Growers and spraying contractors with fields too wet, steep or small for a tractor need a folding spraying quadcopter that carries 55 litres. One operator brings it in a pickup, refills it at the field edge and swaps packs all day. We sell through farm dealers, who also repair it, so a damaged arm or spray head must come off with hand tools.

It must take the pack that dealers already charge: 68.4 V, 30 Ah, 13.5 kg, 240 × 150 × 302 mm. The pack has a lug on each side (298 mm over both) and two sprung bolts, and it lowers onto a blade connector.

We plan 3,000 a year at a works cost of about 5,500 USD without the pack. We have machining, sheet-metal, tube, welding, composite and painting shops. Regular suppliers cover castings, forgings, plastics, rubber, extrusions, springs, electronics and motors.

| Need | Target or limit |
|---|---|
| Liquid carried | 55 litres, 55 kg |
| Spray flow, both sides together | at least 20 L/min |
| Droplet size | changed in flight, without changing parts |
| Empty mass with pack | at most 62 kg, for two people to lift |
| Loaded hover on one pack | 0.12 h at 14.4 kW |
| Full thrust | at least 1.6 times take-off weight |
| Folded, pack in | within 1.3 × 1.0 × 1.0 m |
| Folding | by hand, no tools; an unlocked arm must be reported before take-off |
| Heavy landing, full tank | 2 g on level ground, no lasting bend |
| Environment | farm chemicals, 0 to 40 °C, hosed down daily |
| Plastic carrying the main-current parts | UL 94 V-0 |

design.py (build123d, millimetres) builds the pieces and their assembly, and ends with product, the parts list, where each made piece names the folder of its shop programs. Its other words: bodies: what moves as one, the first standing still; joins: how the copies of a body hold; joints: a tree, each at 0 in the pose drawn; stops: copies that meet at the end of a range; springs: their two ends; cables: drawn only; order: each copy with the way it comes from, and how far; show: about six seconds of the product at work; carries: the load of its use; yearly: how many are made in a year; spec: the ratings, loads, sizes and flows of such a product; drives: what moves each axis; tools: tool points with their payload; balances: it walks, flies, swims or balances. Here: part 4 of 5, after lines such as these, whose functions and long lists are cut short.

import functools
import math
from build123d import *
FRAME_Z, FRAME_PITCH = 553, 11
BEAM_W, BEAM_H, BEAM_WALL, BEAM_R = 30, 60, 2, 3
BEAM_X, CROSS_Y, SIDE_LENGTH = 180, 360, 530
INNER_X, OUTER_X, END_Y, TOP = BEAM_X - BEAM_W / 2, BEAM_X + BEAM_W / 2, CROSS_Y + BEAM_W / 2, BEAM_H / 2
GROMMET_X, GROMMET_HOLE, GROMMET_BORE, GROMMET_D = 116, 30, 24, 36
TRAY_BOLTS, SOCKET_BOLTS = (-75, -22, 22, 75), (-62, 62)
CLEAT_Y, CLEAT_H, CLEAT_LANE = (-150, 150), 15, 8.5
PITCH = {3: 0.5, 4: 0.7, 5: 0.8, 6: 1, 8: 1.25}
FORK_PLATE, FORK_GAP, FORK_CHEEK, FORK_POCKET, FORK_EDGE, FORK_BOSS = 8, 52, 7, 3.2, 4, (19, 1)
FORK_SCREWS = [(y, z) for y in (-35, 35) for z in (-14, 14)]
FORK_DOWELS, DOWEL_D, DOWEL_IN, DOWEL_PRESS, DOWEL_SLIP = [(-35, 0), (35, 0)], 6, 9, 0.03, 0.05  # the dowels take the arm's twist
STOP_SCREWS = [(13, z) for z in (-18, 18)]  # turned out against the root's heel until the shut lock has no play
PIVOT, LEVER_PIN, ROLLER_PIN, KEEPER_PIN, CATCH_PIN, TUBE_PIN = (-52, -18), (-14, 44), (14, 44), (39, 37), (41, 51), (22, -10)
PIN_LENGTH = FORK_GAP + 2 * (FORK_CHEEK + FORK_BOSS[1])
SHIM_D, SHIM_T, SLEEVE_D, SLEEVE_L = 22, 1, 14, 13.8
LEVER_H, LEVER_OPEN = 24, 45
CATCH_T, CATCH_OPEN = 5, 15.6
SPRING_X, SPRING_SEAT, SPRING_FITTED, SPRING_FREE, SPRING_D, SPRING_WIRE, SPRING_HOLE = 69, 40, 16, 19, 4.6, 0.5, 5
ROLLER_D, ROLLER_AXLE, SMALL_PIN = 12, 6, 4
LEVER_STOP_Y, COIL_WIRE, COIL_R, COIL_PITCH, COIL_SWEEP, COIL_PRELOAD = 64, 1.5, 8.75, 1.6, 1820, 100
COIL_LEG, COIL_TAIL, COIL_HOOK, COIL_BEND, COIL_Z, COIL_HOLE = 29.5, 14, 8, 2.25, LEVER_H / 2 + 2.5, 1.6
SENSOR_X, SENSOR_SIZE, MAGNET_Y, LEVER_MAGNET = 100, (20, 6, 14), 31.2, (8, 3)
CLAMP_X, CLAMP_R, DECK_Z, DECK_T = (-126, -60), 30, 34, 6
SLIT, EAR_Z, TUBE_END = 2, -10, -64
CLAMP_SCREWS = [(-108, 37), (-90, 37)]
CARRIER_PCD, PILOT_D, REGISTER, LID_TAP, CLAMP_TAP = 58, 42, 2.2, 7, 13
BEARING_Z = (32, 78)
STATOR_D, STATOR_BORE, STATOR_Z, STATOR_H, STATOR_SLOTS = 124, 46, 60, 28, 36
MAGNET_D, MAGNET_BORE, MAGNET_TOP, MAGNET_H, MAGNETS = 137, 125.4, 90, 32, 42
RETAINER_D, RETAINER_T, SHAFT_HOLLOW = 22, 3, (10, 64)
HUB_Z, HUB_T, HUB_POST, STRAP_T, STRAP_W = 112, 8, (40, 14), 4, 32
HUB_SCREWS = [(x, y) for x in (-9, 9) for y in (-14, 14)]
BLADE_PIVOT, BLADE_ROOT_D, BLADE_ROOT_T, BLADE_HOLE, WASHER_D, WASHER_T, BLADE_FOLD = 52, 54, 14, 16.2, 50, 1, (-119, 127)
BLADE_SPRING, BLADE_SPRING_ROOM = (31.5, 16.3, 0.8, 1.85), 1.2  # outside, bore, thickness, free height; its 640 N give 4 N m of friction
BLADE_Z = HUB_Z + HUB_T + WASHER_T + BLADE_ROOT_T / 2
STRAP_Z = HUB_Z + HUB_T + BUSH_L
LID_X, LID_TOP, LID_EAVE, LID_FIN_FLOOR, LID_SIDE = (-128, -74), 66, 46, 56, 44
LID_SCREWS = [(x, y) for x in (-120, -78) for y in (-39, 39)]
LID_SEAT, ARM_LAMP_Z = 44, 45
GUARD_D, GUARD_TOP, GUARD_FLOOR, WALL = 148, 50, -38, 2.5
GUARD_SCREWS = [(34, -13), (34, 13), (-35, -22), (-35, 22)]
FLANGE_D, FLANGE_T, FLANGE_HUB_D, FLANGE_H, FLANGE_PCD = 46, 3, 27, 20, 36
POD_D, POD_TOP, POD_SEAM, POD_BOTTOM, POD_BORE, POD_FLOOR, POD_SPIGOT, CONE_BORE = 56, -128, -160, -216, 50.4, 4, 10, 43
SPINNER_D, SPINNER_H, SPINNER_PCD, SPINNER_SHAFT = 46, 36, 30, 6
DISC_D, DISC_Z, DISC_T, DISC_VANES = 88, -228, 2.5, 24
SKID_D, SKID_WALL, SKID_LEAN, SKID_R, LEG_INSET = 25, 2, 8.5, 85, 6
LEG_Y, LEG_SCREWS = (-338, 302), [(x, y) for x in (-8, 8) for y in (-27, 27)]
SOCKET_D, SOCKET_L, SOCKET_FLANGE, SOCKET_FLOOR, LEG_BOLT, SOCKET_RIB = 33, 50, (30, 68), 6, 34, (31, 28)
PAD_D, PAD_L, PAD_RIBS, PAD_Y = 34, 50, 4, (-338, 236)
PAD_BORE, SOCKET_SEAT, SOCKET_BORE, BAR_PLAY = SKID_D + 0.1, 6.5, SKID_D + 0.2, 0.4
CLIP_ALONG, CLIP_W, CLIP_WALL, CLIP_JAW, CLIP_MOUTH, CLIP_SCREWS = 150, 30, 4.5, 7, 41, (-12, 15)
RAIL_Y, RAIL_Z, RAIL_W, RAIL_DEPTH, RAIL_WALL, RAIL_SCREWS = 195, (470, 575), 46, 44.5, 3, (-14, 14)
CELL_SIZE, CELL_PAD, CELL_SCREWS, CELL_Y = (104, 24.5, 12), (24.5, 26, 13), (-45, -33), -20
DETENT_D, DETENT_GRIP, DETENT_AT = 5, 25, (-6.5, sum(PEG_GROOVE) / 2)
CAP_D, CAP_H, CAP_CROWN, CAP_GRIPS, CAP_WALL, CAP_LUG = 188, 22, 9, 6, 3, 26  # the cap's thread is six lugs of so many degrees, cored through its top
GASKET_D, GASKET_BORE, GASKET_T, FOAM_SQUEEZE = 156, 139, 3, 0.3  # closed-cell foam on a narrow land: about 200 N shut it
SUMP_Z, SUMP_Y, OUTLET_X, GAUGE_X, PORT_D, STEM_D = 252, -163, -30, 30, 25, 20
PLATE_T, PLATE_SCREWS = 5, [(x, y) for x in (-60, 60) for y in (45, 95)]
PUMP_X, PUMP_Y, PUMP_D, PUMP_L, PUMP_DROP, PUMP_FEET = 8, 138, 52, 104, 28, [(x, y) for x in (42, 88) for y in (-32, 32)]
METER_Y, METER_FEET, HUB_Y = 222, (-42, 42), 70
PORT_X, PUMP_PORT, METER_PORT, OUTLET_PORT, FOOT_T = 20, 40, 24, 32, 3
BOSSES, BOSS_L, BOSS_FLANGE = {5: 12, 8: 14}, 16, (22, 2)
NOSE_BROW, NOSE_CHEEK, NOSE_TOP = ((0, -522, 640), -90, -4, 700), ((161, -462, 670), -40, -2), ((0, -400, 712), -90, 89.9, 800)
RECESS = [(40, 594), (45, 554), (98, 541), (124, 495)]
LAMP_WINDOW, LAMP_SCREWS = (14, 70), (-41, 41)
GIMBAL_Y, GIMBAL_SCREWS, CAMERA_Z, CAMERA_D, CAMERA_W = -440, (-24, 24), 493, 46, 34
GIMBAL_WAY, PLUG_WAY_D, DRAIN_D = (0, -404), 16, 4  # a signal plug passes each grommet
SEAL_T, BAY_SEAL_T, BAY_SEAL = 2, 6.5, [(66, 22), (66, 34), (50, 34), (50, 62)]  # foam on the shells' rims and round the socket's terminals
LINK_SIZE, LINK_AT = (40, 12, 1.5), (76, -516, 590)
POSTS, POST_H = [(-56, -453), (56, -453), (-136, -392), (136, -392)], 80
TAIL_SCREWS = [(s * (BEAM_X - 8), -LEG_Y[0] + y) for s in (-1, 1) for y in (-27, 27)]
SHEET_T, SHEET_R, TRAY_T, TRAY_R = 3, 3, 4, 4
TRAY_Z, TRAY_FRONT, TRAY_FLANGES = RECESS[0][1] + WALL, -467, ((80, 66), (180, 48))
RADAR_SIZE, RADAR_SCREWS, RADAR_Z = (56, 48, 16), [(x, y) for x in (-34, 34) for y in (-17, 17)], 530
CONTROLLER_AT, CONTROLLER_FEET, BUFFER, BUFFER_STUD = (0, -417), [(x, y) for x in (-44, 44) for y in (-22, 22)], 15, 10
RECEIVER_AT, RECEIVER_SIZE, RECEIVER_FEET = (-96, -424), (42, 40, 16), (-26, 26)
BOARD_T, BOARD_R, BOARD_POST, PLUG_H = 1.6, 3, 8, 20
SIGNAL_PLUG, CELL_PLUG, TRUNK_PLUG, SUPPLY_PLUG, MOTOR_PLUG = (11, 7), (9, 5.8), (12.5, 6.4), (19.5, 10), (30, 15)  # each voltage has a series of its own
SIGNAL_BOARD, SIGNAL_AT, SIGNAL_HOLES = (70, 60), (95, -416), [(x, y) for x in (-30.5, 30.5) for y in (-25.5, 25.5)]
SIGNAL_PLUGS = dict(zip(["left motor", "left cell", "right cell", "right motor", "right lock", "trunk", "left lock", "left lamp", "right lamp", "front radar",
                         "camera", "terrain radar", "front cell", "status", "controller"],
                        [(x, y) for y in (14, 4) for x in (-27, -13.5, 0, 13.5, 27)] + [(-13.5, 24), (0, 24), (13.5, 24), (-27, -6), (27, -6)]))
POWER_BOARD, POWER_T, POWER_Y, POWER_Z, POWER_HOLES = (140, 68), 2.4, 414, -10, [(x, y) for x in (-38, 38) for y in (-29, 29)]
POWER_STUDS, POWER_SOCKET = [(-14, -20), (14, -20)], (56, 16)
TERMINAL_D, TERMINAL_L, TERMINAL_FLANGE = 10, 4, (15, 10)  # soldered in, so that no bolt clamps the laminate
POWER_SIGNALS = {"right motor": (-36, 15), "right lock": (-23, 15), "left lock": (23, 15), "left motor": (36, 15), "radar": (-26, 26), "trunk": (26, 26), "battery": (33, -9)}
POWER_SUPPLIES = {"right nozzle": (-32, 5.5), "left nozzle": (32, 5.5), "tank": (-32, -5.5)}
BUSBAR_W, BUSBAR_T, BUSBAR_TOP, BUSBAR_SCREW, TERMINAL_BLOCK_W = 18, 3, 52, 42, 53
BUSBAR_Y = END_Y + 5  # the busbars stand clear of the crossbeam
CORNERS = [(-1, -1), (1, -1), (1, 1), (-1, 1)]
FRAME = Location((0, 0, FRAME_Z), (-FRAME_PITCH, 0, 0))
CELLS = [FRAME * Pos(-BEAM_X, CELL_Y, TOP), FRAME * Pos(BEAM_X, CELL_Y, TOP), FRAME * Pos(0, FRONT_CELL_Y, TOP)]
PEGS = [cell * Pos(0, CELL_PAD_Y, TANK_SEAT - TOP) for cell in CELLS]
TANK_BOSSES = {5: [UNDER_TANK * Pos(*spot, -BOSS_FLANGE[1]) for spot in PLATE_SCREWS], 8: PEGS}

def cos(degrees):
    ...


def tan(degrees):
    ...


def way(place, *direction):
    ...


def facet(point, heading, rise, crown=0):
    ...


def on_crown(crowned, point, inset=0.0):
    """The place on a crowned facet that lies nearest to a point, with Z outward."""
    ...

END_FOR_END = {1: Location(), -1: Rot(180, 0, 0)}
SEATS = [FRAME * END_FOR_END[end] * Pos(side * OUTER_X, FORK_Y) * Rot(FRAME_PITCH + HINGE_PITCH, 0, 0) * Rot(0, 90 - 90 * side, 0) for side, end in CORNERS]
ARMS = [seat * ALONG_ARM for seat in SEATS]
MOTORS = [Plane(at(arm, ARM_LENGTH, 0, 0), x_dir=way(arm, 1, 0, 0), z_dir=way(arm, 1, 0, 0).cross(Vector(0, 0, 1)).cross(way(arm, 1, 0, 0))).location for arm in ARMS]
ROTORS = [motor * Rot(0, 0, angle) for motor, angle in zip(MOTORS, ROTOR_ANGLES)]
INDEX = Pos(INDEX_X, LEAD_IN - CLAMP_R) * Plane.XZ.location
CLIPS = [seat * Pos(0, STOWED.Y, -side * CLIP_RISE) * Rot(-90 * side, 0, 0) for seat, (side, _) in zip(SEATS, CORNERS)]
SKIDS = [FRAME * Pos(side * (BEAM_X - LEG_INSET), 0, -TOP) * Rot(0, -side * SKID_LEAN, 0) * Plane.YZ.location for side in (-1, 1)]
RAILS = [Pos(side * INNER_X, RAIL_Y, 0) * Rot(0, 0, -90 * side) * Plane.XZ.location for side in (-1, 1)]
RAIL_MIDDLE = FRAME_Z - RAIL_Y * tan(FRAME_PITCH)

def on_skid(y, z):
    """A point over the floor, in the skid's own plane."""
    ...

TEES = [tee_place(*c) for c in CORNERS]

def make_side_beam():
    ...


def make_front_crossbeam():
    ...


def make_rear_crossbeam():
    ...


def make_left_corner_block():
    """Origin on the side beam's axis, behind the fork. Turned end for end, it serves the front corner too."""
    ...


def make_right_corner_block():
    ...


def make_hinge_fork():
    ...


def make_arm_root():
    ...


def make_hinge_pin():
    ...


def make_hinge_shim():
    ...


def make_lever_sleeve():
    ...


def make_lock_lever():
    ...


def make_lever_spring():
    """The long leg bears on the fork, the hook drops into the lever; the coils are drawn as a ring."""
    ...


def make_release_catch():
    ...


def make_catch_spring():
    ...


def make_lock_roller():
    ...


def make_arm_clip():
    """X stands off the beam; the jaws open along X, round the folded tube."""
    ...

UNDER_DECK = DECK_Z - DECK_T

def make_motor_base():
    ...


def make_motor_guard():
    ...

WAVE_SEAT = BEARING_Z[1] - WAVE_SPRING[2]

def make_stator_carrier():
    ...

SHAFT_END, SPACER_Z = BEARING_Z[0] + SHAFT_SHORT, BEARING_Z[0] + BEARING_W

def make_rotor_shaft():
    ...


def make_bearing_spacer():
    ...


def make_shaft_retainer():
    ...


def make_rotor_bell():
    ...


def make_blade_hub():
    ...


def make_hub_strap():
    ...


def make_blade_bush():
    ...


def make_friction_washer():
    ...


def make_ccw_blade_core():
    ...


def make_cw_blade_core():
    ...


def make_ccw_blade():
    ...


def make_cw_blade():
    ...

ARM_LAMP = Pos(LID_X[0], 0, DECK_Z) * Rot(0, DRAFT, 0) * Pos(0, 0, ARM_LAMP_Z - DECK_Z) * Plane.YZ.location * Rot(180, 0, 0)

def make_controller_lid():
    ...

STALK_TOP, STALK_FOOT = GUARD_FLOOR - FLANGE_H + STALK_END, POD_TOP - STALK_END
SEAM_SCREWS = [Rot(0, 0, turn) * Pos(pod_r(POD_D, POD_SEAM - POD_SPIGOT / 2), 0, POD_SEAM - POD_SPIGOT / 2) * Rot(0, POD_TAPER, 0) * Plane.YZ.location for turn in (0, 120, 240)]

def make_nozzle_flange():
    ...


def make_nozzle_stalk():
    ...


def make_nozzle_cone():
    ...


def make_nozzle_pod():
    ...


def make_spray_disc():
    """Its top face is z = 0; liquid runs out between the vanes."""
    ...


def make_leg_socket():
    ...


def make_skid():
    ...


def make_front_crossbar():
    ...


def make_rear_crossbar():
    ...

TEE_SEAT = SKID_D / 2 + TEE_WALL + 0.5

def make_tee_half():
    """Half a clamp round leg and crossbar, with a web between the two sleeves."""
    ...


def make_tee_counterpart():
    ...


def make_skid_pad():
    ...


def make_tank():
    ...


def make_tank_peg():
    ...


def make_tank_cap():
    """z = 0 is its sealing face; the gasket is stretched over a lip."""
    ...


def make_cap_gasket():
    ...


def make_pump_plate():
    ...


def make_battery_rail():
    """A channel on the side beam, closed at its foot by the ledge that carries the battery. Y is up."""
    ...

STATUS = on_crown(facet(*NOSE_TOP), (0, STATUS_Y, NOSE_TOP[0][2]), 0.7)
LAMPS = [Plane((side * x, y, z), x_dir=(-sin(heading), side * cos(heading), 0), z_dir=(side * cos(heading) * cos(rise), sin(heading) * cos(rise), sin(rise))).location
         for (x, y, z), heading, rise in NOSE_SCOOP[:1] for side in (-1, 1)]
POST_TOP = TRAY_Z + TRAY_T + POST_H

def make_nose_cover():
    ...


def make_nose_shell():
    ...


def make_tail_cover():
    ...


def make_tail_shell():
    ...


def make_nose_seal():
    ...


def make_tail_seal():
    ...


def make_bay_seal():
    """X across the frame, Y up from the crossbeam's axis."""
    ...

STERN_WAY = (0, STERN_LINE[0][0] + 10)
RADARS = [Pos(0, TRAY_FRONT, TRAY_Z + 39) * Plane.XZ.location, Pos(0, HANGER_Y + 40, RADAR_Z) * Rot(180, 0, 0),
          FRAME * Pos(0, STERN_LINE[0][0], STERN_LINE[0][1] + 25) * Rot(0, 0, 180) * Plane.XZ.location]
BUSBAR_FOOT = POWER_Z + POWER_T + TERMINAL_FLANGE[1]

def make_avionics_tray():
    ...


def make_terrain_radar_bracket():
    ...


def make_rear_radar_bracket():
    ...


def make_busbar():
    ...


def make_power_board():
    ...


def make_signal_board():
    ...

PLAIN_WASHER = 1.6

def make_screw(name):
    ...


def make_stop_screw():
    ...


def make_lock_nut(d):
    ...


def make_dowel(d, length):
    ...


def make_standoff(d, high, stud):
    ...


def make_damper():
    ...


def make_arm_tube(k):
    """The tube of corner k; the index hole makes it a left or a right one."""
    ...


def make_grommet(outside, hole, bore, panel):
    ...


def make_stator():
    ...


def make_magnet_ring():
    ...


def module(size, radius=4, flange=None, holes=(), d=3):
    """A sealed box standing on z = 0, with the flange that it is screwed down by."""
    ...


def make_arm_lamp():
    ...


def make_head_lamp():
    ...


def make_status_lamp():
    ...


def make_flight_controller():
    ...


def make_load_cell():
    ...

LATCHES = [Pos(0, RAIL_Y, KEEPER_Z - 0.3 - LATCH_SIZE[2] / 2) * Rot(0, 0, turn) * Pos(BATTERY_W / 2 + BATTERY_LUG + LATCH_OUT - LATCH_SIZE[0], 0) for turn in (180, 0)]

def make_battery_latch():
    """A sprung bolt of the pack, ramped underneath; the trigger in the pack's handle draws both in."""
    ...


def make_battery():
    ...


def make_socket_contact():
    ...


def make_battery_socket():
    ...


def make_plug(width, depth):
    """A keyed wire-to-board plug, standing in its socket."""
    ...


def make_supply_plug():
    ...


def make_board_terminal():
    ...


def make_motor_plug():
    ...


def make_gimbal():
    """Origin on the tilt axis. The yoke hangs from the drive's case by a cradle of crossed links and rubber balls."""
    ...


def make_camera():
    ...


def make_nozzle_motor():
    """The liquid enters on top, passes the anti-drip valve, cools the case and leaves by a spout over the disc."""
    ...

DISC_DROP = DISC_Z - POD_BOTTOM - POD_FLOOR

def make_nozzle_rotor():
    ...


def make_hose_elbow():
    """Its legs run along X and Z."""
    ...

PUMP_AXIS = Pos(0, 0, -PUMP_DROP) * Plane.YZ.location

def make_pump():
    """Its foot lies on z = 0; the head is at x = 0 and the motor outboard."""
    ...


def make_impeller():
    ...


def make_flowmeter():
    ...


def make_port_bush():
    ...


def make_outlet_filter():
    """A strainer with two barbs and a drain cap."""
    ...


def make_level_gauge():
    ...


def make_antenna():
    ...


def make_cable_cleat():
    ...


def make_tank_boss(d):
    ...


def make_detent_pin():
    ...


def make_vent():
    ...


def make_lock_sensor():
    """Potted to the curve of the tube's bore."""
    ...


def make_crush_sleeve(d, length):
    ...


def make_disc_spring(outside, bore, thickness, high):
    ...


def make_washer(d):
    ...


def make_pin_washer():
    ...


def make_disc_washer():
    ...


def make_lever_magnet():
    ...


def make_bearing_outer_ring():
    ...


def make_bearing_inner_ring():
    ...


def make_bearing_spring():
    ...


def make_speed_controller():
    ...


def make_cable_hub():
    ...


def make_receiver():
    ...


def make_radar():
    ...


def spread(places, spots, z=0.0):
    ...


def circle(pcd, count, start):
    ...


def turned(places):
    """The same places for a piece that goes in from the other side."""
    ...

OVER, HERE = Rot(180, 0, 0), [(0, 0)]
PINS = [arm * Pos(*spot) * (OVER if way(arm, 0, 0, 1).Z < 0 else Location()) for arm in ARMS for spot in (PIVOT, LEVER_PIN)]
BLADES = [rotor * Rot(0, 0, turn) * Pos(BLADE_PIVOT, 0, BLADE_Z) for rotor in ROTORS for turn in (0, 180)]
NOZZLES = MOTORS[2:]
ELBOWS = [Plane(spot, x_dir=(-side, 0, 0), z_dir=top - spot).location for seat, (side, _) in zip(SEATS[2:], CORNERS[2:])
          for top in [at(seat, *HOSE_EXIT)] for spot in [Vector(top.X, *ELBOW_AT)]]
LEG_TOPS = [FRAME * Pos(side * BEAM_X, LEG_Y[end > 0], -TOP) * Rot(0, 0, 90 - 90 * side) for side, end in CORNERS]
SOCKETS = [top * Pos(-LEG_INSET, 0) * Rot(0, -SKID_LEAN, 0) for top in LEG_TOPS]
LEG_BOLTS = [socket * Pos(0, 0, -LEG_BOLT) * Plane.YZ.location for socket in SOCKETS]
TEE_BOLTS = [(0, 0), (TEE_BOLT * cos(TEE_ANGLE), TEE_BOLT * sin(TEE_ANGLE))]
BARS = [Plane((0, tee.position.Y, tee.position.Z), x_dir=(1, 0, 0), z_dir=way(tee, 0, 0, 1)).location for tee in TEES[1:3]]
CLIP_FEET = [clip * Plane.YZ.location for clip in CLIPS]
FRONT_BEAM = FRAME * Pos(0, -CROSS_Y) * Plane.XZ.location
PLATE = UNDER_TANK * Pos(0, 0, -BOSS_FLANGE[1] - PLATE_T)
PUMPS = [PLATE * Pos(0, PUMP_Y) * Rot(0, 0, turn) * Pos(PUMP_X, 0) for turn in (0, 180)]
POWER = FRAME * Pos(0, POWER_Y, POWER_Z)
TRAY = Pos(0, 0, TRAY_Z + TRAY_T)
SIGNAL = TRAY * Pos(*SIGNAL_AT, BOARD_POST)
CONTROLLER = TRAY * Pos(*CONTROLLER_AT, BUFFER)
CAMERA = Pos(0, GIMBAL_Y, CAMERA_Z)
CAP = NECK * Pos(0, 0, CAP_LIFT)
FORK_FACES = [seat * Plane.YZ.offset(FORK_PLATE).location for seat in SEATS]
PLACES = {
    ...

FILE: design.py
    "Cable cleat": turned(spread([FRAME], [(side * BEAM_X, y) for side in (-1, 1) for y in CLEAT_Y], -TOP)),
    "Cleat screw": turned(spread([FRAME], [(side * BEAM_X, y) for side in (-1, 1) for y in CLEAT_Y], -TOP - CLEAT_H)),
    "Hinge fork": SEATS,
    "Fork screw": spread(FORK_FACES, FORK_SCREWS),
    "Fork dowel": spread(FORK_FACES, FORK_DOWELS, -FORK_PLATE - DOWEL_IN),
    "Stop screw": spread(FORK_FACES, STOP_SCREWS),
    "Lever stop": spread(FORK_FACES, [(LEVER_STOP_Y, 0)], -FORK_PLATE),
    "Lock sensor": spread(ARMS, [(SENSOR_X, 0)]),
    "Hinge pin": spread(PINS, HERE, PIN_LENGTH / 2),
    "Pin washer": spread(turned(PINS), HERE, PIN_LENGTH / 2),
    "Pin screw": spread(turned(PINS), HERE, PIN_LENGTH / 2 + 1.6),
    "Hinge shim": [arm * Pos(*PIVOT, z) for arm in ARMS for z in (-FORK_GAP / 2, FORK_GAP / 2 - SHIM_T)],
    "Lever sleeve": [arm * Pos(*LEVER_PIN) * face * Pos(0, 0, LEVER_H / 2) for arm in ARMS for face in END_FOR_END.values()],
    "Arm root": ARMS,
    "Left arm tube": ARMS[1:3],
    "Right arm tube": ARMS[::3],
    "Tube pin": spread(ARMS, [TUBE_PIN], -27.5),
    "Lock roller": spread(ARMS, [ROLLER_PIN], -LEVER_H / 2),
    "Roller axle": spread(ARMS, [ROLLER_PIN], -17.5),
    "Keeper pin": spread(ARMS, [KEEPER_PIN], -17.5),
    "Lock lever": ARMS,
    "Lever magnet": [arm * Pos(SENSOR_X, MAGNET_Y) * Rot(-90, 0, 0) for arm in ARMS],
    "Lever spring": spread(ARMS, [LEVER_PIN], COIL_Z),
    "Catch pin": spread(ARMS, [CATCH_PIN], -LEVER_H / 2),
    "Release catch": spread(ARMS, HERE, -CATCH_T / 2),
    "Catch spring": [arm * Pos(SPRING_X, SPRING_SEAT) * Rot(-90, 0, 0) for arm in ARMS],
    "Arm clip": CLIPS,
    "Clip bolt": turned(spread(CLIP_FEET, [(y, 0) for y in CLIP_SCREWS], -BEAM_W)),
    "Clip nut": spread(CLIP_FEET, [(y, 0) for y in CLIP_SCREWS], CLIP_WALL),
    "Motor base": MOTORS,
    "Clamp screw": turned(spread(MOTORS, CLAMP_SCREWS, EAR_Z)),
    "Index screw": [motor * INDEX for motor in MOTORS],
    "Stator carrier": MOTORS,
    "Carrier screw": turned(spread(MOTORS, circle(CARRIER_PCD, 4, 45), UNDER_DECK)),
    "Stator": spread(MOTORS, HERE, STATOR_Z),
    "Bearing outer ring": [motor * Pos(0, 0, z) for motor in MOTORS for z in BEARING_Z],
    "Bearing inner ring": [motor * Pos(0, 0, z) for motor in MOTORS for z in BEARING_Z],
    "Bearing spring": spread(MOTORS, HERE, WAVE_SEAT),
    "Bearing spacer": spread(MOTORS, HERE, SPACER_Z),
    "Rotor shaft": ROTORS,
    "Shaft retainer": spread(ROTORS, HERE, BEARING_Z[0] - RETAINER_T),
    "Shaft screw": turned(spread(ROTORS, HERE, BEARING_Z[0] - RETAINER_T)),
    "Rotor bell": ROTORS,
    "Magnet ring": spread(ROTORS, HERE, MAGNET_TOP),
    "Blade hub": spread(ROTORS, HERE, HUB_Z),
    "Hub screw": spread(ROTORS, HUB_SCREWS, HUB_Z + HUB_T),
    "Friction washer": [blade * Pos(0, 0, z) for blade in BLADES for z in (-BLADE_ROOT_T / 2 - WASHER_T, BLADE_ROOT_T / 2)],
    "CCW blade": BLADES[0:2] + BLADES[4:6],
    "CW blade": BLADES[2:4] + BLADES[6:8],
    "CCW blade core": BLADES[0:2] + BLADES[4:6],
    "CW blade core": BLADES[2:4] + BLADES[6:8],
    "Blade bush": spread(BLADES, HERE, HUB_Z + HUB_T - BLADE_Z),
    "Blade spring": spread(BLADES, HERE, STRAP_Z - BLADE_Z - (BLADE_SPRING_ROOM + BLADE_SPRING[3]) / 2),
    "Hub strap": spread(ROTORS, HERE, STRAP_Z),
    "Blade washer": spread(BLADES, HERE, STRAP_Z + STRAP_T - BLADE_Z),
    "Blade bolt": spread(BLADES, HERE, STRAP_Z + STRAP_T + PLAIN_WASHER - BLADE_Z),
    "Blade nut": turned(spread(BLADES, HERE, HUB_Z - BLADE_Z)),
    "Speed controller": spread(MOTORS, [(sum(LID_X) / 2, 0)], DECK_Z),
    "Controller lid": MOTORS,
    "Lid screw": spread(MOTORS, LID_SCREWS, LID_SEAT),
    "Arm lamp": [motor * ARM_LAMP for motor in MOTORS],
    "Motor guard": MOTORS,
    "Guard screw": turned(spread(MOTORS, GUARD_SCREWS, UNDER_DECK - WALL)),
    "Nozzle flange": NOZZLES,
    "Flange screw": turned(spread(NOZZLES, circle(FLANGE_PCD, 4, 45), GUARD_FLOOR - FLANGE_T)),
    "Flange nut": spread(NOZZLES, circle(FLANGE_PCD, 4, 45), GUARD_FLOOR + WALL),
    "Nozzle stalk": spread(NOZZLES, HERE, STALK_FOOT),
    "Nozzle cone": NOZZLES,
    "Nozzle pod": NOZZLES,
    "Nozzle motor": spread(NOZZLES, HERE, POD_BOTTOM + POD_FLOOR),
    "Nozzle rotor": spread(NOZZLES, HERE, POD_BOTTOM + POD_FLOOR),
    "Pod screw": turned(spread(NOZZLES, circle(SPINNER_PCD, 2, 90), POD_BOTTOM)),
    "Seam screw": [nozzle * screw for nozzle in NOZZLES for screw in SEAM_SCREWS],
    "Hose elbow": ELBOWS,
    "Spray disc": spread(NOZZLES, HERE, DISC_Z),
    "Disc washer": turned(spread(NOZZLES, HERE, DISC_Z - DISC_T)),
    "Disc screw": turned(spread(NOZZLES, HERE, DISC_Z - DISC_T - 0.8)),
    "Leg socket": SOCKETS,
    "Socket screw": turned(spread(LEG_TOPS, LEG_SCREWS, -SOCKET_SEAT)),
    "Skid": SKIDS,
    "Skid pad": [skid * Pos(*on_skid(y, PAD_D / 2)) * Rot(0, 0, math.degrees(math.atan(tan(FRAME_PITCH) / cos(SKID_LEAN)))) * Plane.YZ.location for skid in SKIDS for y in PAD_Y],
    "Leg bolt": spread(LEG_BOLTS, HERE, SOCKET_D / 2),
    "Leg nut": spread(turned(LEG_BOLTS), HERE, SOCKET_D / 2),
    "Front crossbar": BARS[:1],
    "Rear crossbar": BARS[1:],
    "Tee half": TEES,
    "Tee counterpart": TEES,
    "Tee bolt": spread(TEES, TEE_BOLTS, TEE_SEAT),
    "Tee nut": turned(spread(TEES, TEE_BOLTS, -TEE_SEAT)),
    "Load cell": CELLS,

    "Cell bolt": turned(spread(CELLS, [(0, y) for y in CELL_SCREWS], -BEAM_WALL)),
    "Tank": [Location()],
    "Cap gasket": [CAP * Pos(0, 0, -GASKET_T)],
    "Tank cap": [CAP],
    "Vent": [CAP * Pos(0, 0, CAP_CROWN)],
    "Outlet filter": [Pos(OUTLET_X, SUMP_Y, SUMP_Z)],
    "Level gauge": [Pos(GAUGE_X, SUMP_Y, SUMP_Z)],
    "Port bush": spread([Location()], [(OUTLET_X, SUMP_Y), (GAUGE_X, SUMP_Y)], SUMP_Z),
    "Plate boss": TANK_BOSSES[5],
    "Peg boss": PEGS,
    "Tank peg": PEGS,
    "Tank pin": [peg * Pos(0, *DETENT_AT) * Rot(0, 90 * side, 0) * Pos(0, 0, CELL_PAD[0] / 2) for peg, side in zip(PEGS, (-1, 1, 1))],
    "Pump plate": [PLATE],
    "Plate screw": turned(spread([PLATE], PLATE_SCREWS)),
    "Pump": PUMPS,
    "Impeller": [pump * PUMP_AXIS for pump in PUMPS],
    "Flowmeter": [PLATE * Pos(0, METER_Y) * OVER],
    "Cable hub": [PLATE * Pos(0, HUB_Y) * OVER],
    "Pump screw": turned(spread(PUMPS, PUMP_FEET, -FOOT_T) + spread([PLATE], [(x, y) for x in METER_FEET for y in (METER_Y, HUB_Y)], -FOOT_T)),
    "Battery rail": RAILS,
    "Rail bolt": turned(spread(RAILS, [(0, RAIL_MIDDLE + z) for z in RAIL_SCREWS], -BEAM_W)),
    "Rail nut": spread(RAILS, [(0, RAIL_MIDDLE + z) for z in RAIL_SCREWS], RAIL_WALL),
    "Battery": [Location()],
    "Battery latch": LATCHES,
    "Battery socket": [FRAME],
    "Socket contact": spread([FRAME], [(x, 0) for x, _ in POWER_STUDS]),
    "Tail bolt": spread([FRAME], [(x, CROSS_Y) for x in SOCKET_BOLTS], TOP + 6),
    "Tail nut": turned(spread([FRAME], [(x, CROSS_Y) for x in SOCKET_BOLTS], -TOP - WALL - SHEET_T)),
    "Tail shell": [FRAME],
    "Tail cover": [FRAME],
    "Tail seal": [FRAME],
    "Bay seal": [FRAME * Plane.XZ.offset(-END_Y - BAY_SEAL_T).location],
    "Tail grommet": [FRAME * Pos(*STERN_WAY, -TOP - WALL / 2)],
    "Tail screw": spread([FRAME], TAIL_SCREWS, TOP + WALL),
    "Power board": [POWER],
    "Power board screw": spread([POWER], POWER_HOLES, POWER_T),
    "Busbar": spread([FRAME], [(x, 0) for x, _ in POWER_STUDS]),
    "Busbar screw": [FRAME * Pos(x, BUSBAR_Y + BUSBAR_T, BUSBAR_SCREW) * Rot(-90, 0, 0) for x, _ in POWER_STUDS],
    "Board terminal": spread([POWER], POWER_STUDS, POWER_T),
    "Stud washer": spread([POWER], POWER_STUDS, BUSBAR_FOOT + BUSBAR_T - POWER_Z),
    "Stud screw": spread([POWER], POWER_STUDS, BUSBAR_FOOT + BUSBAR_T + PLAIN_WASHER - POWER_Z),
    "Motor plug": [POWER * Pos(side * POWER_SOCKET[0], -end * POWER_SOCKET[1], POWER_T) * Rot(0, 0, 90 - 90 * side) for side, end in CORNERS],
    "Supply plug": spread([POWER], POWER_SUPPLIES.values(), POWER_T),
    "Rear signal plug": spread([POWER], [spot for name, spot in POWER_SIGNALS.items() if name != "trunk"], POWER_T),
    "Front signal plug": spread([SIGNAL], [spot for name, spot in SIGNAL_PLUGS.items() if not name.endswith(("cell", "trunk"))], BOARD_T),
    "Cell plug": spread([SIGNAL], [spot for name, spot in SIGNAL_PLUGS.items() if name.endswith("cell")], BOARD_T),
    "Front trunk plug": spread([SIGNAL], [SIGNAL_PLUGS["trunk"]], BOARD_T),
    "Rear trunk plug": spread([POWER], [POWER_SIGNALS["trunk"]], POWER_T),
    "Nose shell": [Location()],
    "Nose cover": [Location()],
    "Nose seal": [Location()],
    "Link antenna": [on_crown(facet(*NOSE_BROW), (side * LINK_AT[0], *LINK_AT[1:]), WALL + 0.3) * OVER for side in (-1, 1)],
    "Cover post": spread([TRAY], POSTS),
    "Nose screw": spread([Location()], POSTS, POST_TOP + WALL),
    "Avionics tray": [Location()],
    "Tray bolt": [FRONT_BEAM * Pos(x, 0, -BEAM_W / 2 - SHEET_T * (x in TRAY_BOLTS[1:3])) * OVER for x in TRAY_BOLTS],
    "Tray nut": spread([FRONT_BEAM], [(x, 0) for x in TRAY_BOLTS], BEAM_W / 2 + WALL + TRAY_T),
    "Tray grommet": [Pos(*GIMBAL_WAY, TRAY_Z + (TRAY_T - WALL) / 2)],
    "Damper": spread([CONTROLLER], CONTROLLER_FEET, -BUFFER),
    "Flight controller": [CONTROLLER],
    "Controller screw": spread([CONTROLLER], CONTROLLER_FEET, FOOT_T),
    "Receiver": [TRAY * Pos(*RECEIVER_AT)],
    "Receiver screw": spread([TRAY * Pos(*RECEIVER_AT)], [(x, 0) for x in RECEIVER_FEET], FOOT_T),
    "Board post": spread([SIGNAL], SIGNAL_HOLES, -BOARD_POST),
    "Signal board": [SIGNAL],
    "Signal board screw": spread([SIGNAL], SIGNAL_HOLES, BOARD_T),
    "Terrain radar bracket": [Location()],
    "Rear radar bracket": [FRAME],
    "Radar": RADARS,
    "Radar screw": spread(RADARS, RADAR_SCREWS, FOOT_T),
    "Antenna": spread([FRAME], [(side * (BEAM_X + LEG_SCREWS[0][0]), LEG_SCREWS[0][1] - LEG_Y[1]) for side in (-1, 1)], TOP),
    "Head lamp": LAMPS,
    "Lamp screw": spread(LAMPS, [(0, y) for y in LAMP_SCREWS]),
    "Status lamp": [STATUS],
    "Gimbal": [CAMERA],
    "Camera": [CAMERA],
    "Gimbal screw": turned(spread([Location()], [(x, GIMBAL_Y) for x in GIMBAL_SCREWS], RECESS[0][1] - FOOT_T)),
}
# Machine screws that have no lock nut carry a nylon locking patch, so that those which spin or hold a setting stay put
SCREWS = {
    "Beam screw": "ISO7380 M5x10", "Cleat screw": "TAPPING 2.9x22", "Fork screw": "ISO4762 M6x20", "Pin screw": "ISO7380 M6x12",
    "Clip bolt": "ISO7380 M4x40", "Clamp screw": "ISO4762 M5x20", "Carrier screw": "ISO4762 M5x16", "Shaft screw": "ISO7380 M6x12", "Hub screw": "ISO4762 M5x30",
    "Index screw": "ISO7380 M5x8", "Blade bolt": "ISO4762 M8x40", "Lid screw": "ISO4762 M3x16", "Guard screw": "ISO7380 M4x8", "Flange screw": "ISO4762 M3x12", "Pod screw": "ISO7380 M3x8",
    "Disc screw": "ISO7380 M3x8", "Socket screw": "ISO4762 M4x16", "Leg bolt": "ISO7380 M4x40", "Tee bolt": "ISO7380 M4x40", "Cell bolt": "ISO4762 M5x12",
    "Plate screw": "ISO7380 M5x16", "Pump screw": "ISO7380 M4x8", "Rail bolt": "ISO7380 M4x40", "Tail bolt": "ISO4762 M5x80", "Tail screw": "ISO7380 M4x10",
    "Power board screw": "TAPPING 2.9x9.5", "Busbar screw": "ISO7380 M6x12", "Stud screw": "ISO7380 M6x12", "Nose screw": "ISO7380 M4x8", "Tray bolt": "ISO4762 M4x45",
    "Controller screw": "ISO7380 M4x8", "Receiver screw": "ISO7380 M3x6", "Signal board screw": "ISO7380 M3x6", "Radar screw": "ISO7380 M3x6",
    "Lamp screw": "ISO7380 M3x8", "Gimbal screw": "ISO7380 M3x10", "Seam screw": "ISO7380 M3x8",
}
NUTS = {"Blade nut": 8, "Clip nut": 4, "Flange nut": 3, "Leg nut": 4, "Tee nut": 4, "Rail nut": 4, "Tail nut": 5, "Tray nut": 4}
DOWELS = {"Fork dowel": (DOWEL_D, 16), "Lever stop": (DOWEL_D, 18), "Tube pin": (ROLLER_AXLE, 55), "Roller axle": (ROLLER_AXLE, 35), "Keeper pin": (SMALL_PIN, 35), "Catch pin": (SMALL_PIN, LEVER_H)}


def placed(name, piece):
    return [place * piece for place in PLACES[name]]


if __name__ == "__main__":
    assembly = Compound(children=[
        *placed("Side beam", make_side_beam()),  # Side beam
        *placed("Front crossbeam", make_front_crossbeam()),  # Front crossbeam
        *placed("Rear crossbeam", make_rear_crossbeam()),  # Rear crossbeam
        *placed("Left corner block", make_left_corner_block()),  # Left corner block
        *placed("Right corner block", make_right_corner_block()),  # Right corner block
        *placed("Beam screw", make_screw(SCREWS["Beam screw"])),  # Beam screw
        *placed("Grommet", make_grommet(GROMMET_D, GROMMET_HOLE, GROMMET_BORE, BEAM_WALL)),  # Grommet
        *placed("Crush sleeve", make_crush_sleeve(4, BEAM_W)),  # Crush sleeve
        *placed("Long crush sleeve", make_crush_sleeve(5, BEAM_H)),  # Long crush sleeve
        *placed("Cable cleat", make_cable_cleat()),  # Cable cleat
        *placed("Cleat screw", make_screw(SCREWS["Cleat screw"])),  # Cleat screw
        *placed("Hinge fork", make_hinge_fork()),  # Hinge fork
        *placed("Fork screw", make_screw(SCREWS["Fork screw"])),  # Fork screw
        *placed("Fork dowel", make_dowel(*DOWELS["Fork dowel"])),  # Fork dowel
        *placed("Stop screw", make_stop_screw()),  # Stop screw
        *placed("Lever stop", make_dowel(*DOWELS["Lever stop"])),  # Lever stop
        *placed("Lock sensor", make_lock_sensor()),  # Lock sensor
        *placed("Hinge pin", make_hinge_pin()),  # Hinge pin
        *placed("Pin washer", make_pin_washer()),  # Pin washer
        *placed("Pin screw", make_screw(SCREWS["Pin screw"])),  # Pin screw
        *placed("Hinge shim", make_hinge_shim()),  # Hinge shim
        *placed("Lever sleeve", make_lever_sleeve()),  # Lever sleeve
        *placed("Arm root", make_arm_root()),  # Arm root
        *placed("Left arm tube", make_arm_tube(1)),  # Left arm tube
        *placed("Right arm tube", make_arm_tube(0)),  # Right arm tube
        *placed("Tube pin", make_dowel(*DOWELS["Tube pin"])),  # Tube pin
        *placed("Lock roller", make_lock_roller()),  # Lock roller
        *placed("Roller axle", make_dowel(*DOWELS["Roller axle"])),  # Roller axle
        *placed("Keeper pin", make_dowel(*DOWELS["Keeper pin"])),  # Keeper pin
        *placed("Lock lever", make_lock_lever()),  # Lock lever
        *placed("Lever magnet", make_lever_magnet()),  # Lever magnet
        *placed("Lever spring", make_lever_spring()),  # Lever spring
        *placed("Catch pin", make_dowel(*DOWELS["Catch pin"])),  # Catch pin
        *placed("Release catch", make_release_catch()),  # Release catch
        *placed("Catch spring", make_catch_spring()),  # Catch spring
        *placed("Arm clip", make_arm_clip()),  # Arm clip
        *placed("Clip bolt", make_screw(SCREWS["Clip bolt"])),  # Clip bolt
        *placed("Clip nut", make_lock_nut(NUTS["Clip nut"])),  # Clip nut
        *placed("Motor base", make_motor_base()),  # Motor base
        *placed("Clamp screw", make_screw(SCREWS["Clamp screw"])),  # Clamp screw
        *placed("Index screw", make_screw(SCREWS["Index screw"])),  # Index screw
        *placed("Stator carrier", make_stator_carrier()),  # Stator carrier
        *placed("Carrier screw", make_screw(SCREWS["Carrier screw"])),  # Carrier screw
        *placed("Stator", make_stator()),  # Stator
        *placed("Bearing outer ring", make_bearing_outer_ring()),  # Bearing outer ring
        *placed("Bearing inner ring", make_bearing_inner_ring()),  # Bearing inner ring
        *placed("Bearing spring", make_bearing_spring()),  # Bearing spring
        *placed("Bearing spacer", make_bearing_spacer()),  # Bearing spacer
        *placed("Rotor shaft", make_rotor_shaft()),  # Rotor shaft
        *placed("Shaft retainer", make_shaft_retainer()),  # Shaft retainer
        *placed("Shaft screw", make_screw(SCREWS["Shaft screw"])),  # Shaft screw
        *placed("Rotor bell", make_rotor_bell()),  # Rotor bell
        *placed("Magnet ring", make_magnet_ring()),  # Magnet ring
        *placed("Blade hub", make_blade_hub()),  # Blade hub
        *placed("Hub screw", make_screw(SCREWS["Hub screw"])),  # Hub screw
        *placed("Friction washer", make_friction_washer()),  # Friction washer
        *placed("CCW blade", make_ccw_blade()),  # CCW blade
        *placed("CW blade", make_cw_blade()),  # CW blade
        *placed("CCW blade core", make_ccw_blade_core()),  # CCW blade core
        *placed("CW blade core", make_cw_blade_core()),  # CW blade core
        *placed("Blade bush", make_blade_bush()),  # Blade bush
        *placed("Blade spring", make_disc_spring(*BLADE_SPRING)),  # Blade spring
        *placed("Hub strap", make_hub_strap()),  # Hub strap
        *placed("Blade washer", make_washer(8)),  # Blade washer
        *placed("Blade bolt", make_screw(SCREWS["Blade bolt"])),  # Blade bolt
        *placed("Blade nut", make_lock_nut(NUTS["Blade nut"])),  # Blade nut
        *placed("Speed controller", make_speed_controller()),  # Speed controller
        *placed("Controller lid", make_controller_lid()),  # Controller lid
        *placed("Lid screw", make_screw(SCREWS["Lid screw"])),  # Lid screw
        *placed("Arm lamp", make_arm_lamp()),  # Arm lamp
        *placed("Motor guard", make_motor_guard()),  # Motor guard
        *placed("Guard screw", make_screw(SCREWS["Guard screw"])),  # Guard screw
        *placed("Nozzle flange", make_nozzle_flange()),  # Nozzle flange
        *placed("Flange screw", make_screw(SCREWS["Flange screw"])),  # Flange screw
        *placed("Flange nut", make_lock_nut(NUTS["Flange nut"])),  # Flange nut
        *placed("Nozzle stalk", make_nozzle_stalk()),  # Nozzle stalk
        *placed("Nozzle cone", make_nozzle_cone()),  # Nozzle cone
        *placed("Nozzle pod", make_nozzle_pod()),  # Nozzle pod
        *placed("Nozzle motor", make_nozzle_motor()),  # Nozzle motor
        *placed("Nozzle rotor", make_nozzle_rotor()),  # Nozzle rotor
        *placed("Pod screw", make_screw(SCREWS["Pod screw"])),  # Pod screw
        *placed("Seam screw", make_screw(SCREWS["Seam screw"])),  # Seam screw
        *placed("Hose elbow", make_hose_elbow()),  # Hose elbow
        *placed("Spray disc", make_spray_disc()),  # Spray disc
        *placed("Disc washer", make_disc_washer()),  # Disc washer
        *placed("Disc screw", make_screw(SCREWS["Disc screw"])),  # Disc screw
        *placed("Leg socket", make_leg_socket()),  # Leg socket
        *placed("Socket screw", make_screw(SCREWS["Socket screw"])),  # Socket screw
        *placed("Skid", make_skid()),  # Skid
        *placed("Skid pad", make_skid_pad()),  # Skid pad
        *placed("Leg bolt", make_screw(SCREWS["Leg bolt"])),  # Leg bolt
        *placed("Leg nut", make_lock_nut(NUTS["Leg nut"])),  # Leg nut
        *placed("Front crossbar", make_front_crossbar()),  # Front crossbar
        *placed("Rear crossbar", make_rear_crossbar()),  # Rear crossbar
        *placed("Tee half", make_tee_half()),  # Tee half
        *placed("Tee counterpart", make_tee_counterpart()),  # Tee counterpart
        *placed("Tee bolt", make_screw(SCREWS["Tee bolt"])),  # Tee bolt
        *placed("Tee nut", make_lock_nut(NUTS["Tee nut"])),  # Tee nut
        *placed("Load cell", make_load_cell()),  # Load cell
        *placed("Cell bolt", make_screw(SCREWS["Cell bolt"])),  # Cell bolt
        *placed("Tank", make_tank()),  # Tank
        *placed("Cap gasket", make_cap_gasket()),  # Cap gasket
        *placed("Tank cap", make_tank_cap()),  # Tank cap
        *placed("Vent", make_vent()),  # Vent
        *placed("Outlet filter", make_outlet_filter()),  # Outlet filter
        *placed("Level gauge", make_level_gauge()),  # Level gauge
        *placed("Port bush", make_port_bush()),  # Port bush
        *placed("Plate boss", make_tank_boss(5)),  # Plate boss
        *placed("Peg boss", make_tank_boss(8)),  # Peg boss
        *placed("Tank peg", make_tank_peg()),  # Tank peg
        *placed("Tank pin", make_detent_pin()),  # Tank pin
        *placed("Pump plate", make_pump_plate()),  # Pump plate
        *placed("Plate screw", make_screw(SCREWS["Plate screw"])),  # Plate screw
        *placed("Pump", make_pump()),  # Pump
        *placed("Impeller", make_impeller()),  # Impeller
        *placed("Flowmeter", make_flowmeter()),  # Flowmeter
        *placed("Cable hub", make_cable_hub()),  # Cable hub
        *placed("Pump screw", make_screw(SCREWS["Pump screw"])),  # Pump screw
        *placed("Battery rail", make_battery_rail()),  # Battery rail
        *placed("Rail bolt", make_screw(SCREWS["Rail bolt"])),  # Rail bolt
        *placed("Rail nut", make_lock_nut(NUTS["Rail nut"])),  # Rail nut
        *placed("Battery", make_battery()),  # Battery
        *placed("Battery latch", make_battery_latch()),  # Battery latch
        *placed("Battery socket", make_battery_socket()),  # Battery socket
        *placed("Socket contact", make_socket_contact()),  # Socket contact
        *placed("Tail bolt", make_screw(SCREWS["Tail bolt"])),  # Tail bolt
        *placed("Tail nut", make_lock_nut(NUTS["Tail nut"])),  # Tail nut
        *placed("Tail shell", make_tail_shell()),  # Tail shell
        *placed("Tail cover", make_tail_cover()),  # Tail cover
        *placed("Tail seal", make_tail_seal()),  # Tail seal
        *placed("Bay seal", make_bay_seal()),  # Bay seal
        *placed("Tail grommet", make_grommet(PLUG_WAY_D + 3, PLUG_WAY_D, PLUG_WAY_D - 3, WALL)),  # Tail grommet
        *placed("Tail screw", make_screw(SCREWS["Tail screw"])),  # Tail screw
        *placed("Power board", make_power_board()),  # Power board
        *placed("Power board screw", make_screw(SCREWS["Power board screw"])),  # Power board screw
        *placed("Busbar", make_busbar()),  # Busbar
        *placed("Busbar screw", make_screw(SCREWS["Busbar screw"])),  # Busbar screw
        *placed("Board terminal", make_board_terminal()),  # Board terminal
        *placed("Stud washer", make_washer(6)),  # Stud washer
        *placed("Stud screw", make_screw(SCREWS["Stud screw"])),  # Stud screw
        *placed("Motor plug", make_motor_plug()),  # Motor plug
        *placed("Supply plug", make_supply_plug()),  # Supply plug
        *placed("Rear signal plug", make_plug(*SIGNAL_PLUG)),  # Rear signal plug
        *placed("Front signal plug", make_plug(*SIGNAL_PLUG)),  # Front signal plug
        *placed("Cell plug", make_plug(*CELL_PLUG)),  # Cell plug
        *placed("Front trunk plug", make_plug(*TRUNK_PLUG)),  # Front trunk plug
        *placed("Rear trunk plug", make_plug(*TRUNK_PLUG)),  # Rear trunk plug
        *placed("Nose shell", make_nose_shell()),  # Nose shell
        *placed("Nose cover", make_nose_cover()),  # Nose cover
        *placed("Nose seal", make_nose_seal()),  # Nose seal
        *placed("Link antenna", module(LINK_SIZE, 2)),  # Link antenna
        *placed("Cover post", make_standoff(4, POST_H, 6)),  # Cover post
        *placed("Nose screw", make_screw(SCREWS["Nose screw"])),  # Nose screw
        *placed("Avionics tray", make_avionics_tray()),  # Avionics tray
        *placed("Tray bolt", make_screw(SCREWS["Tray bolt"])),  # Tray bolt
        *placed("Tray nut", make_lock_nut(NUTS["Tray nut"])),  # Tray nut
        *placed("Tray grommet", make_grommet(PLUG_WAY_D + 3, PLUG_WAY_D, PLUG_WAY_D - 3, WALL + TRAY_T)),  # Tray grommet
        *placed("Damper", make_damper()),  # Damper
        *placed("Flight controller", make_flight_controller()),  # Flight controller
        *placed("Controller screw", make_screw(SCREWS["Controller screw"])),  # Controller screw
        *placed("Receiver", make_receiver()),  # Receiver
        *placed("Receiver screw", make_screw(SCREWS["Receiver screw"])),  # Receiver screw
        *placed("Board post", make_standoff(3, BOARD_POST, 6)),  # Board post
        *placed("Signal board", make_signal_board()),  # Signal board
        *placed("Signal board screw", make_screw(SCREWS["Signal board screw"])),  # Signal board screw
        *placed("Terrain radar bracket", make_terrain_radar_bracket()),  # Terrain radar bracket
        *placed("Rear radar bracket", make_rear_radar_bracket()),  # Rear radar bracket
        *placed("Radar", make_radar()),  # Radar
        *placed("Radar screw", make_screw(SCREWS["Radar screw"])),  # Radar screw
        *placed("Antenna", make_antenna()),  # Antenna
        *placed("Head lamp", make_head_lamp()),  # Head lamp
        *placed("Lamp screw", make_screw(SCREWS["Lamp screw"])),  # Lamp screw
        *placed("Status lamp", make_status_lamp()),  # Status lamp
        *placed("Gimbal", make_gimbal()),  # Gimbal
        *placed("Camera", make_camera()),  # Camera
        *placed("Gimbal screw", make_screw(SCREWS["Gimbal screw"])),  # Gimbal screw
    ])


def copies(*pieces):
    return [f"{piece}-{k + 1}" for piece in pieces for k in range(len(PLACES[piece]))]


def share(k, *pieces, of=4):
    """The copies that belong to corner k."""
    return [copy for piece in pieces for count in [len(PLACES[piece]) // of] for copy in copies(piece)[k * count:(k + 1) * count]]


def handed(k, piece):
    """Corner k's copy of a piece that is made in two hands."""
    return f"{('Left', 'Right')[CORNERS[k][0] < 0]} {piece}-{k // 2 + 1}"


def place_of(copy):
    piece, _, number = copy.rpartition("-")
    return PLACES[piece][int(number) - 1]


def xyz(vector):
    return [round(v, 5) for v in vector]


def put(names, direction=(0, 0, 1), travel=90, frame=None):
    """Steps that bring copies in from a direction in their own coordinates, or in those of frame."""
    steps = {}
    for copy in copies(names) if isinstance(names, str) else names:
        steps.setdefault(tuple(xyz(way(place_of(copy) if frame is None else frame, *direction))), []).append(copy)
    return [{"put": together, "from": list(side), "travel": travel} for side, together in steps.items()]


def fasten(*pieces):
    return [step for piece in pieces for name in [piece if isinstance(piece, str) else piece[0].rpartition("-")[0]]
            for step in put(piece, travel=float(SCREWS[name].split("x")[1]) + 2 if name in SCREWS else 12)]


def aside(name, first, steps, frame, direction, travel, **more):
    """A group that is built on the bench, then brought in."""
    return [{"group": name, "steps": [{"put": first}, *steps]}, {"put": ["@" + name], "from": xyz(way(frame, *direction)), "travel": travel, **more}]


def pairs(piece, others, how):
    mine, others = copies(piece), copies(others)
    return [[copy, others[k * len(others) // len(mine)], how] for k, copy in enumerate(mine)]


def hinge(name, on, place, axis=(0, 0, 1), **more):
    return {"name": name, "type": "hinge", "on": on, "moves": name, "at": xyz(place.position), "axis": xyz(way(place, *axis)), **more}


WORLD = Location()
SIDES = ["front right", "front left", "rear left", "rear right"]
SPIN = (1, -1, 1, -1)  # the rear left propeller takes the hand of the front right one, as a quadcopter needs
BLADE_COPIES = [share(k // 2, ("CCW blade", "CW blade")[k % 2], of=2) for k in range(4)]
BLACK, NYLON, BLUE, STEEL = "black anodised", "#202123 plastic", "#7fa6d6 plastic", "stainless steel"
PAINTED = "#1e1f21 paint"
MADE = [
    ("aluminium 6061-T6", BLACK, ["Side beam", "Front crossbeam", "Rear crossbeam", "Stator carrier", "Rotor bell", "Nozzle stalk", "Skid", "Front crossbar", "Rear crossbar"]),
    ("aluminium 7075-T6", BLACK, ["Blade hub", "Hub strap"]),
    ("aluminium A356", PAINTED, ["Left corner block", "Right corner block", "Hinge fork", "Arm root", "Lock lever", "Motor base"]),  # heat-treated to T6 before machining
    ("aluminium A380", PAINTED, ["Controller lid", "Leg socket"]),
    ("aluminium 5052-H32", BLACK, ["Pump plate", "Avionics tray", "Terrain radar bracket", "Rear radar bracket"]),
    ("stainless steel 420", STEEL, ["Rotor shaft", "Lock roller", "Hinge pin"]),
    ("stainless steel 304", STEEL, ["Release catch", "Catch spring", "Lever spring", "Shaft retainer", "Bearing spacer", "Blade bush", "Tank peg"]),
    ("copper", "#d9641e paint", ["Busbar"]),  # insulated with epoxy powder, except on its tinned contact faces
    ("acetal (POM)", NYLON, ["Hinge shim", "Lever sleeve", "Friction washer"]),
    ("PA6-GF30", NYLON, ["CCW blade", "CW blade", "CCW blade core", "CW blade core", "Motor guard", "Nozzle flange", "Nozzle cone", "Nozzle pod", "Tee half", "Tee counterpart", "Battery rail", "Spray disc"]),
    ("TPU", NYLON, ["Arm clip"]),  # a hard grade, Shore 74 D, whose jaws spring 4.5 mm each
    ("rubber EPDM", "black rubber", ["Skid pad"]),
    ("foam", "black rubber", ["Cap gasket", "Bay seal"]),  # closed-cell EPDM
    ("HDPE", "#e4e5e3 plastic", ["Tank"]),
    ("PP", NYLON, ["Tank cap"]),
    ("PC-ABS", BLUE, ["Nose cover", "Nose shell", "Tail cover"]),
    ("PC-ABS V0", NYLON, ["Tail shell"]),
    ("FR4", "green plastic", ["Power board", "Signal board"]),
]


def bought(name, material, finish, grams, threads=(), **more):
    listed = [{"male": male, "d": d, "pitch": PITCH[d], "from": list(a), "to": list(b)} for male, d, a, b in threads]
    return {"bought": name, "material": material, "finish": finish, "grams": grams, **({"threads": listed} if listed else {}), **more}


MOTOR = "frameless outrunner motor 124 x 28, 45 KV, 68 V, 3.7 kW rated, 10 kW peak"
SPINNER = "sealed liquid-cooled brushless nozzle motor 46 x 36 with driver, 68 V 200 W, 10 mm plug, push-in inlet and 0.2 bar anti-drip valve"
PUMP = "brushless pump motor with 12 L/min impeller head, driver, lip seal and check valve, 68 V 150 W"
SOCKET = "keyed blade power connector, 300 A continuous, 600 A for seconds, with signal pins"
PACK = "smart lithium battery 18S 30 Ah 68.4 V with protection, thermistors, main switch, precharge and two sprung latches"
FPV = "1080p low-light Ethernet camera on a single-axis servo gimbal, 12 V 2.5 W, IP67"
pieces = {name: {"folder": name.lower().replace(" ", "_"), "material": material, "finish": finish} for material, finish, names in MADE for name in names}
pieces |= {name: {"bought": size, "finish": STEEL} for name, size in SCREWS.items()}
pieces |= {name: {"bought": f"ISO10511 M{d}", "finish": STEEL} for name, d in NUTS.items()}
pieces |= {name: {"bought": f"ISO2338 {d}x{length}", "finish": STEEL} for name, (d, length) in DOWELS.items()}
pieces |= {
    **{f"{hand} arm tube": bought(f"roll-wrapped carbon fibre tube 50 x 46, cut to 642 and jig-drilled, {hand.lower()}", "carbon fibre", "#1b1c1e plastic", 320) for hand in ("Left", "Right")},
    "Grommet": bought("rubber grommet 30 x 24 x 2", "rubber EPDM", "black rubber", 3),
    "Tray grommet": bought("rubber grommet 16 x 13 x 6.5", "rubber EPDM", "black rubber", 1),
    "Tail grommet": bought("rubber grommet 16 x 13 x 2.5", "rubber EPDM", "black rubber", 1),
    "Nose seal": bought("self-adhesive closed-cell EPDM foam strip 2.5 x 2, 580 long", "foam", "black rubber", 1),
    "Tail seal": bought("self-adhesive closed-cell EPDM foam strip 2.5 x 2, 460 long", "foam", "black rubber", 1),
    "Link antenna": bought("self-adhesive 2.4 and 5.8 GHz dipole antenna 40 x 12 with coaxial lead", "PET", NYLON, 3),
    "Crush sleeve": bought("compression limiter 6 x 4.2 x 30", "stainless steel", STEEL, 3.4),
    "Long crush sleeve": bought("compression limiter 8 x 5.2 x 60", "aluminium", "aluminium", 4.7),
    "Cable cleat": bought("nylon double cable saddle 30 x 12, UL 94 V-0", "PA6", NYLON, 3),
    "Lock sensor": bought("potted omnipolar Hall switch 12 V, on at 15 mT, off at 12, IP67", "PA6", NYLON, 3),
    "Stop screw": {"bought": "ISO4026 M6x6", "finish": STEEL},
    "Blade washer": {"bought": "ISO7089 M8", "finish": STEEL},
    "Blade spring": bought("disc spring DIN 2093 C, 31.5 x 16.3 x 0.8, 690 N, stainless", "stainless steel 301", STEEL, 3.6, flexible=True),
    "Lever magnet": {"bought": "MAGNET 8x3"},
    "Pin washer": bought("large washer ISO 7093 M6 x 18", "stainless steel", STEEL, 2.8),
    "Disc washer": bought("large washer ISO 7093 M3 x 9", "stainless steel", STEEL, 0.4),
    "Stator": bought(MOTOR, "copper on silicon steel", "copper", 1400),
    "Magnet ring": bought(MOTOR, "steel and NdFeB magnets", "steel", 540),
    "Bearing outer ring": {"bought": "BEARING 6003"},
    "Bearing inner ring": {"bought": "BEARING 6003"},
    "Bearing spring": bought("bearing preload wave spring 34.5 x 28.5, free height 4, 120 N at 2", "stainless steel", STEEL, 1.2),
    "Speed controller": bought("potted vector speed controller, 18 cells, 70 A continuous, 200 A peak, CAN", "aluminium", BLACK, 130),
    "Arm lamp": bought("plug-in LED position lamp 12 V 1 W", "PC", "#d8dadd plastic", 9),
    "Nozzle motor": bought(SPINNER, "aluminium", BLACK, 160, [(False, 3, (*p, 0), (*p, 5.5)) for p in circle(SPINNER_PCD, 2, 90)]),
    "Nozzle rotor": bought(SPINNER, "stainless steel", STEEL, 75, [(False, 3, (0, 0, DISC_DROP - DISC_T), (0, 0, DISC_DROP - DISC_T + 9))]),
    "Hose elbow": bought("push-in union elbow for 10 mm hose", "acetal (POM)", NYLON, 14),
    "Load cell": bought("sealed beam load cell 50 kg with a cross-drilled socket in its free end", "aluminium", BLACK, 85, [(False, 5, (0, y, 0), (0, y, CELL_SIZE[2])) for y in CELL_SCREWS]),
    "Vent": bought("push-in umbrella vent valve 12 mm", "silicone", "black rubber", 2),
    "Port bush": bought("top-hat tank grommet 25 x 20", "rubber FKM", "black rubber", 3),
    "Outlet filter": bought("push-in tank strainer 20 mm with two 12 mm barbs and drain cap", "PP", NYLON, 25),
    "Level gauge": bought("push-in capacitive level gauge 380 mm, 12 V", "PP", NYLON, 45),
    **{name: bought(f"closed spin-weld boss with stainless M{d} insert", "HDPE", "#e4e5e3 plastic", grams, [(False, d, (0, 0, 0), (0, 0, BOSS_L - 3))])
       for name, d, grams in (("Plate boss", 5, 4), ("Peg boss", 8, 6))},
    "Tank pin": bought("ball lock pin 5 x 25 with knob", "stainless steel", STEEL, 8),
    "Pump": bought(PUMP, "PP and aluminium", NYLON, 380),
    "Impeller": bought(PUMP, "stainless steel", STEEL, 150),
    "Flowmeter": bought("two-channel electromagnetic flowmeter 12 V, CAN", "PP", NYLON, 170),
    "Cable hub": bought("potted spray-system cable hub, five keyed ports, IP67", "brass contacts in PA6", NYLON, 70),
    "Battery": bought(PACK, "PC", "#2a2b2d plastic", 13480),
    "Battery latch": bought(PACK, "PA6-GF30", NYLON, 10),
    "Battery socket": bought(SOCKET, "PA6-GF30 V0", NYLON, 80),
    "Socket contact": bought(SOCKET, "copper", "copper", 90, [(False, 6, (0, BUSBAR_Y, BUSBAR_SCREW), (0, BUSBAR_Y - 12, BUSBAR_SCREW))]),
    "Board terminal": bought("solder-in power terminal M6, 300 A continuous, 600 A for seconds", "copper", "tinned copper", 16, [(False, 6, (0, 0, TERMINAL_FLANGE[1]), (0, 0, 0))]),
    "Stud washer": bought("conical contact washer M6 x 12, drawn pressed flat", "stainless steel", STEEL, 1),
    "Motor plug": bought("sealed locking two-pole plug with 8 mm contacts in its board socket, 150 A continuous, 300 A peak, IP67, UL 94 V-0", "copper contacts in PA6", NYLON, 42),
    "Supply plug": bought("sealed locking 5-way plug in its board socket, 16 A, IP67, UL 94 V-0", "brass contacts in PA6", NYLON, 6),
    "Rear signal plug": bought("JST JWPF sealed locking 4-way plug in its board socket, rear", "PA6", "white plastic", 2),
    "Front signal plug": bought("JST JWPF sealed locking 4-way plug in its board socket, front", "PA6", "white plastic", 2),
    "Cell plug": bought("JST ZE locking 5-way plug in its board socket", "PA6", "white plastic", 1),
    **{f"{end} trunk plug": bought(f"JST XA locking 4-way plug in its board socket, 250 V 3 A, {end.lower()}", "PA6", "white plastic", 2) for end in ("Front", "Rear")},
    "Cover post": bought("hexagon standoff M4 x 80, male and female", "aluminium", "aluminium", 9, [(True, 4, (0, 0, 0), (0, 0, -6)), (False, 4, (0, 0, POST_H), (0, 0, POST_H - 8))]),
    "Board post": bought("hexagon standoff M3 x 8, male and female", "stainless steel", STEEL, 2, [(True, 3, (0, 0, 0), (0, 0, -6)), (False, 3, (0, 0, BOARD_POST), (0, 0, BOARD_POST - 6))]),
    "Damper": bought("rubber buffer mount 15 x 15 M4, stud 10 mm and tapped hole", "rubber NR", "black rubber", 6, [(True, 4, (0, 0, 0), (0, 0, -BUFFER_STUD)), (False, 4, (0, 0, BUFFER), (0, 0, BUFFER - 6))]),
    "Flight controller": bought("flight controller with dual RTK receiver, 12 V 5 W, IP67", "aluminium", "grey anodised", 260),
    "Receiver": bought("radio and video link with Ethernet camera input and two antenna sockets, 12 V 4 W, IP67", "aluminium", BLACK, 70),
    "Radar": bought("millimetre-wave radar module 12 V 2 W, CAN, IP67", "PC", NYLON, 90),
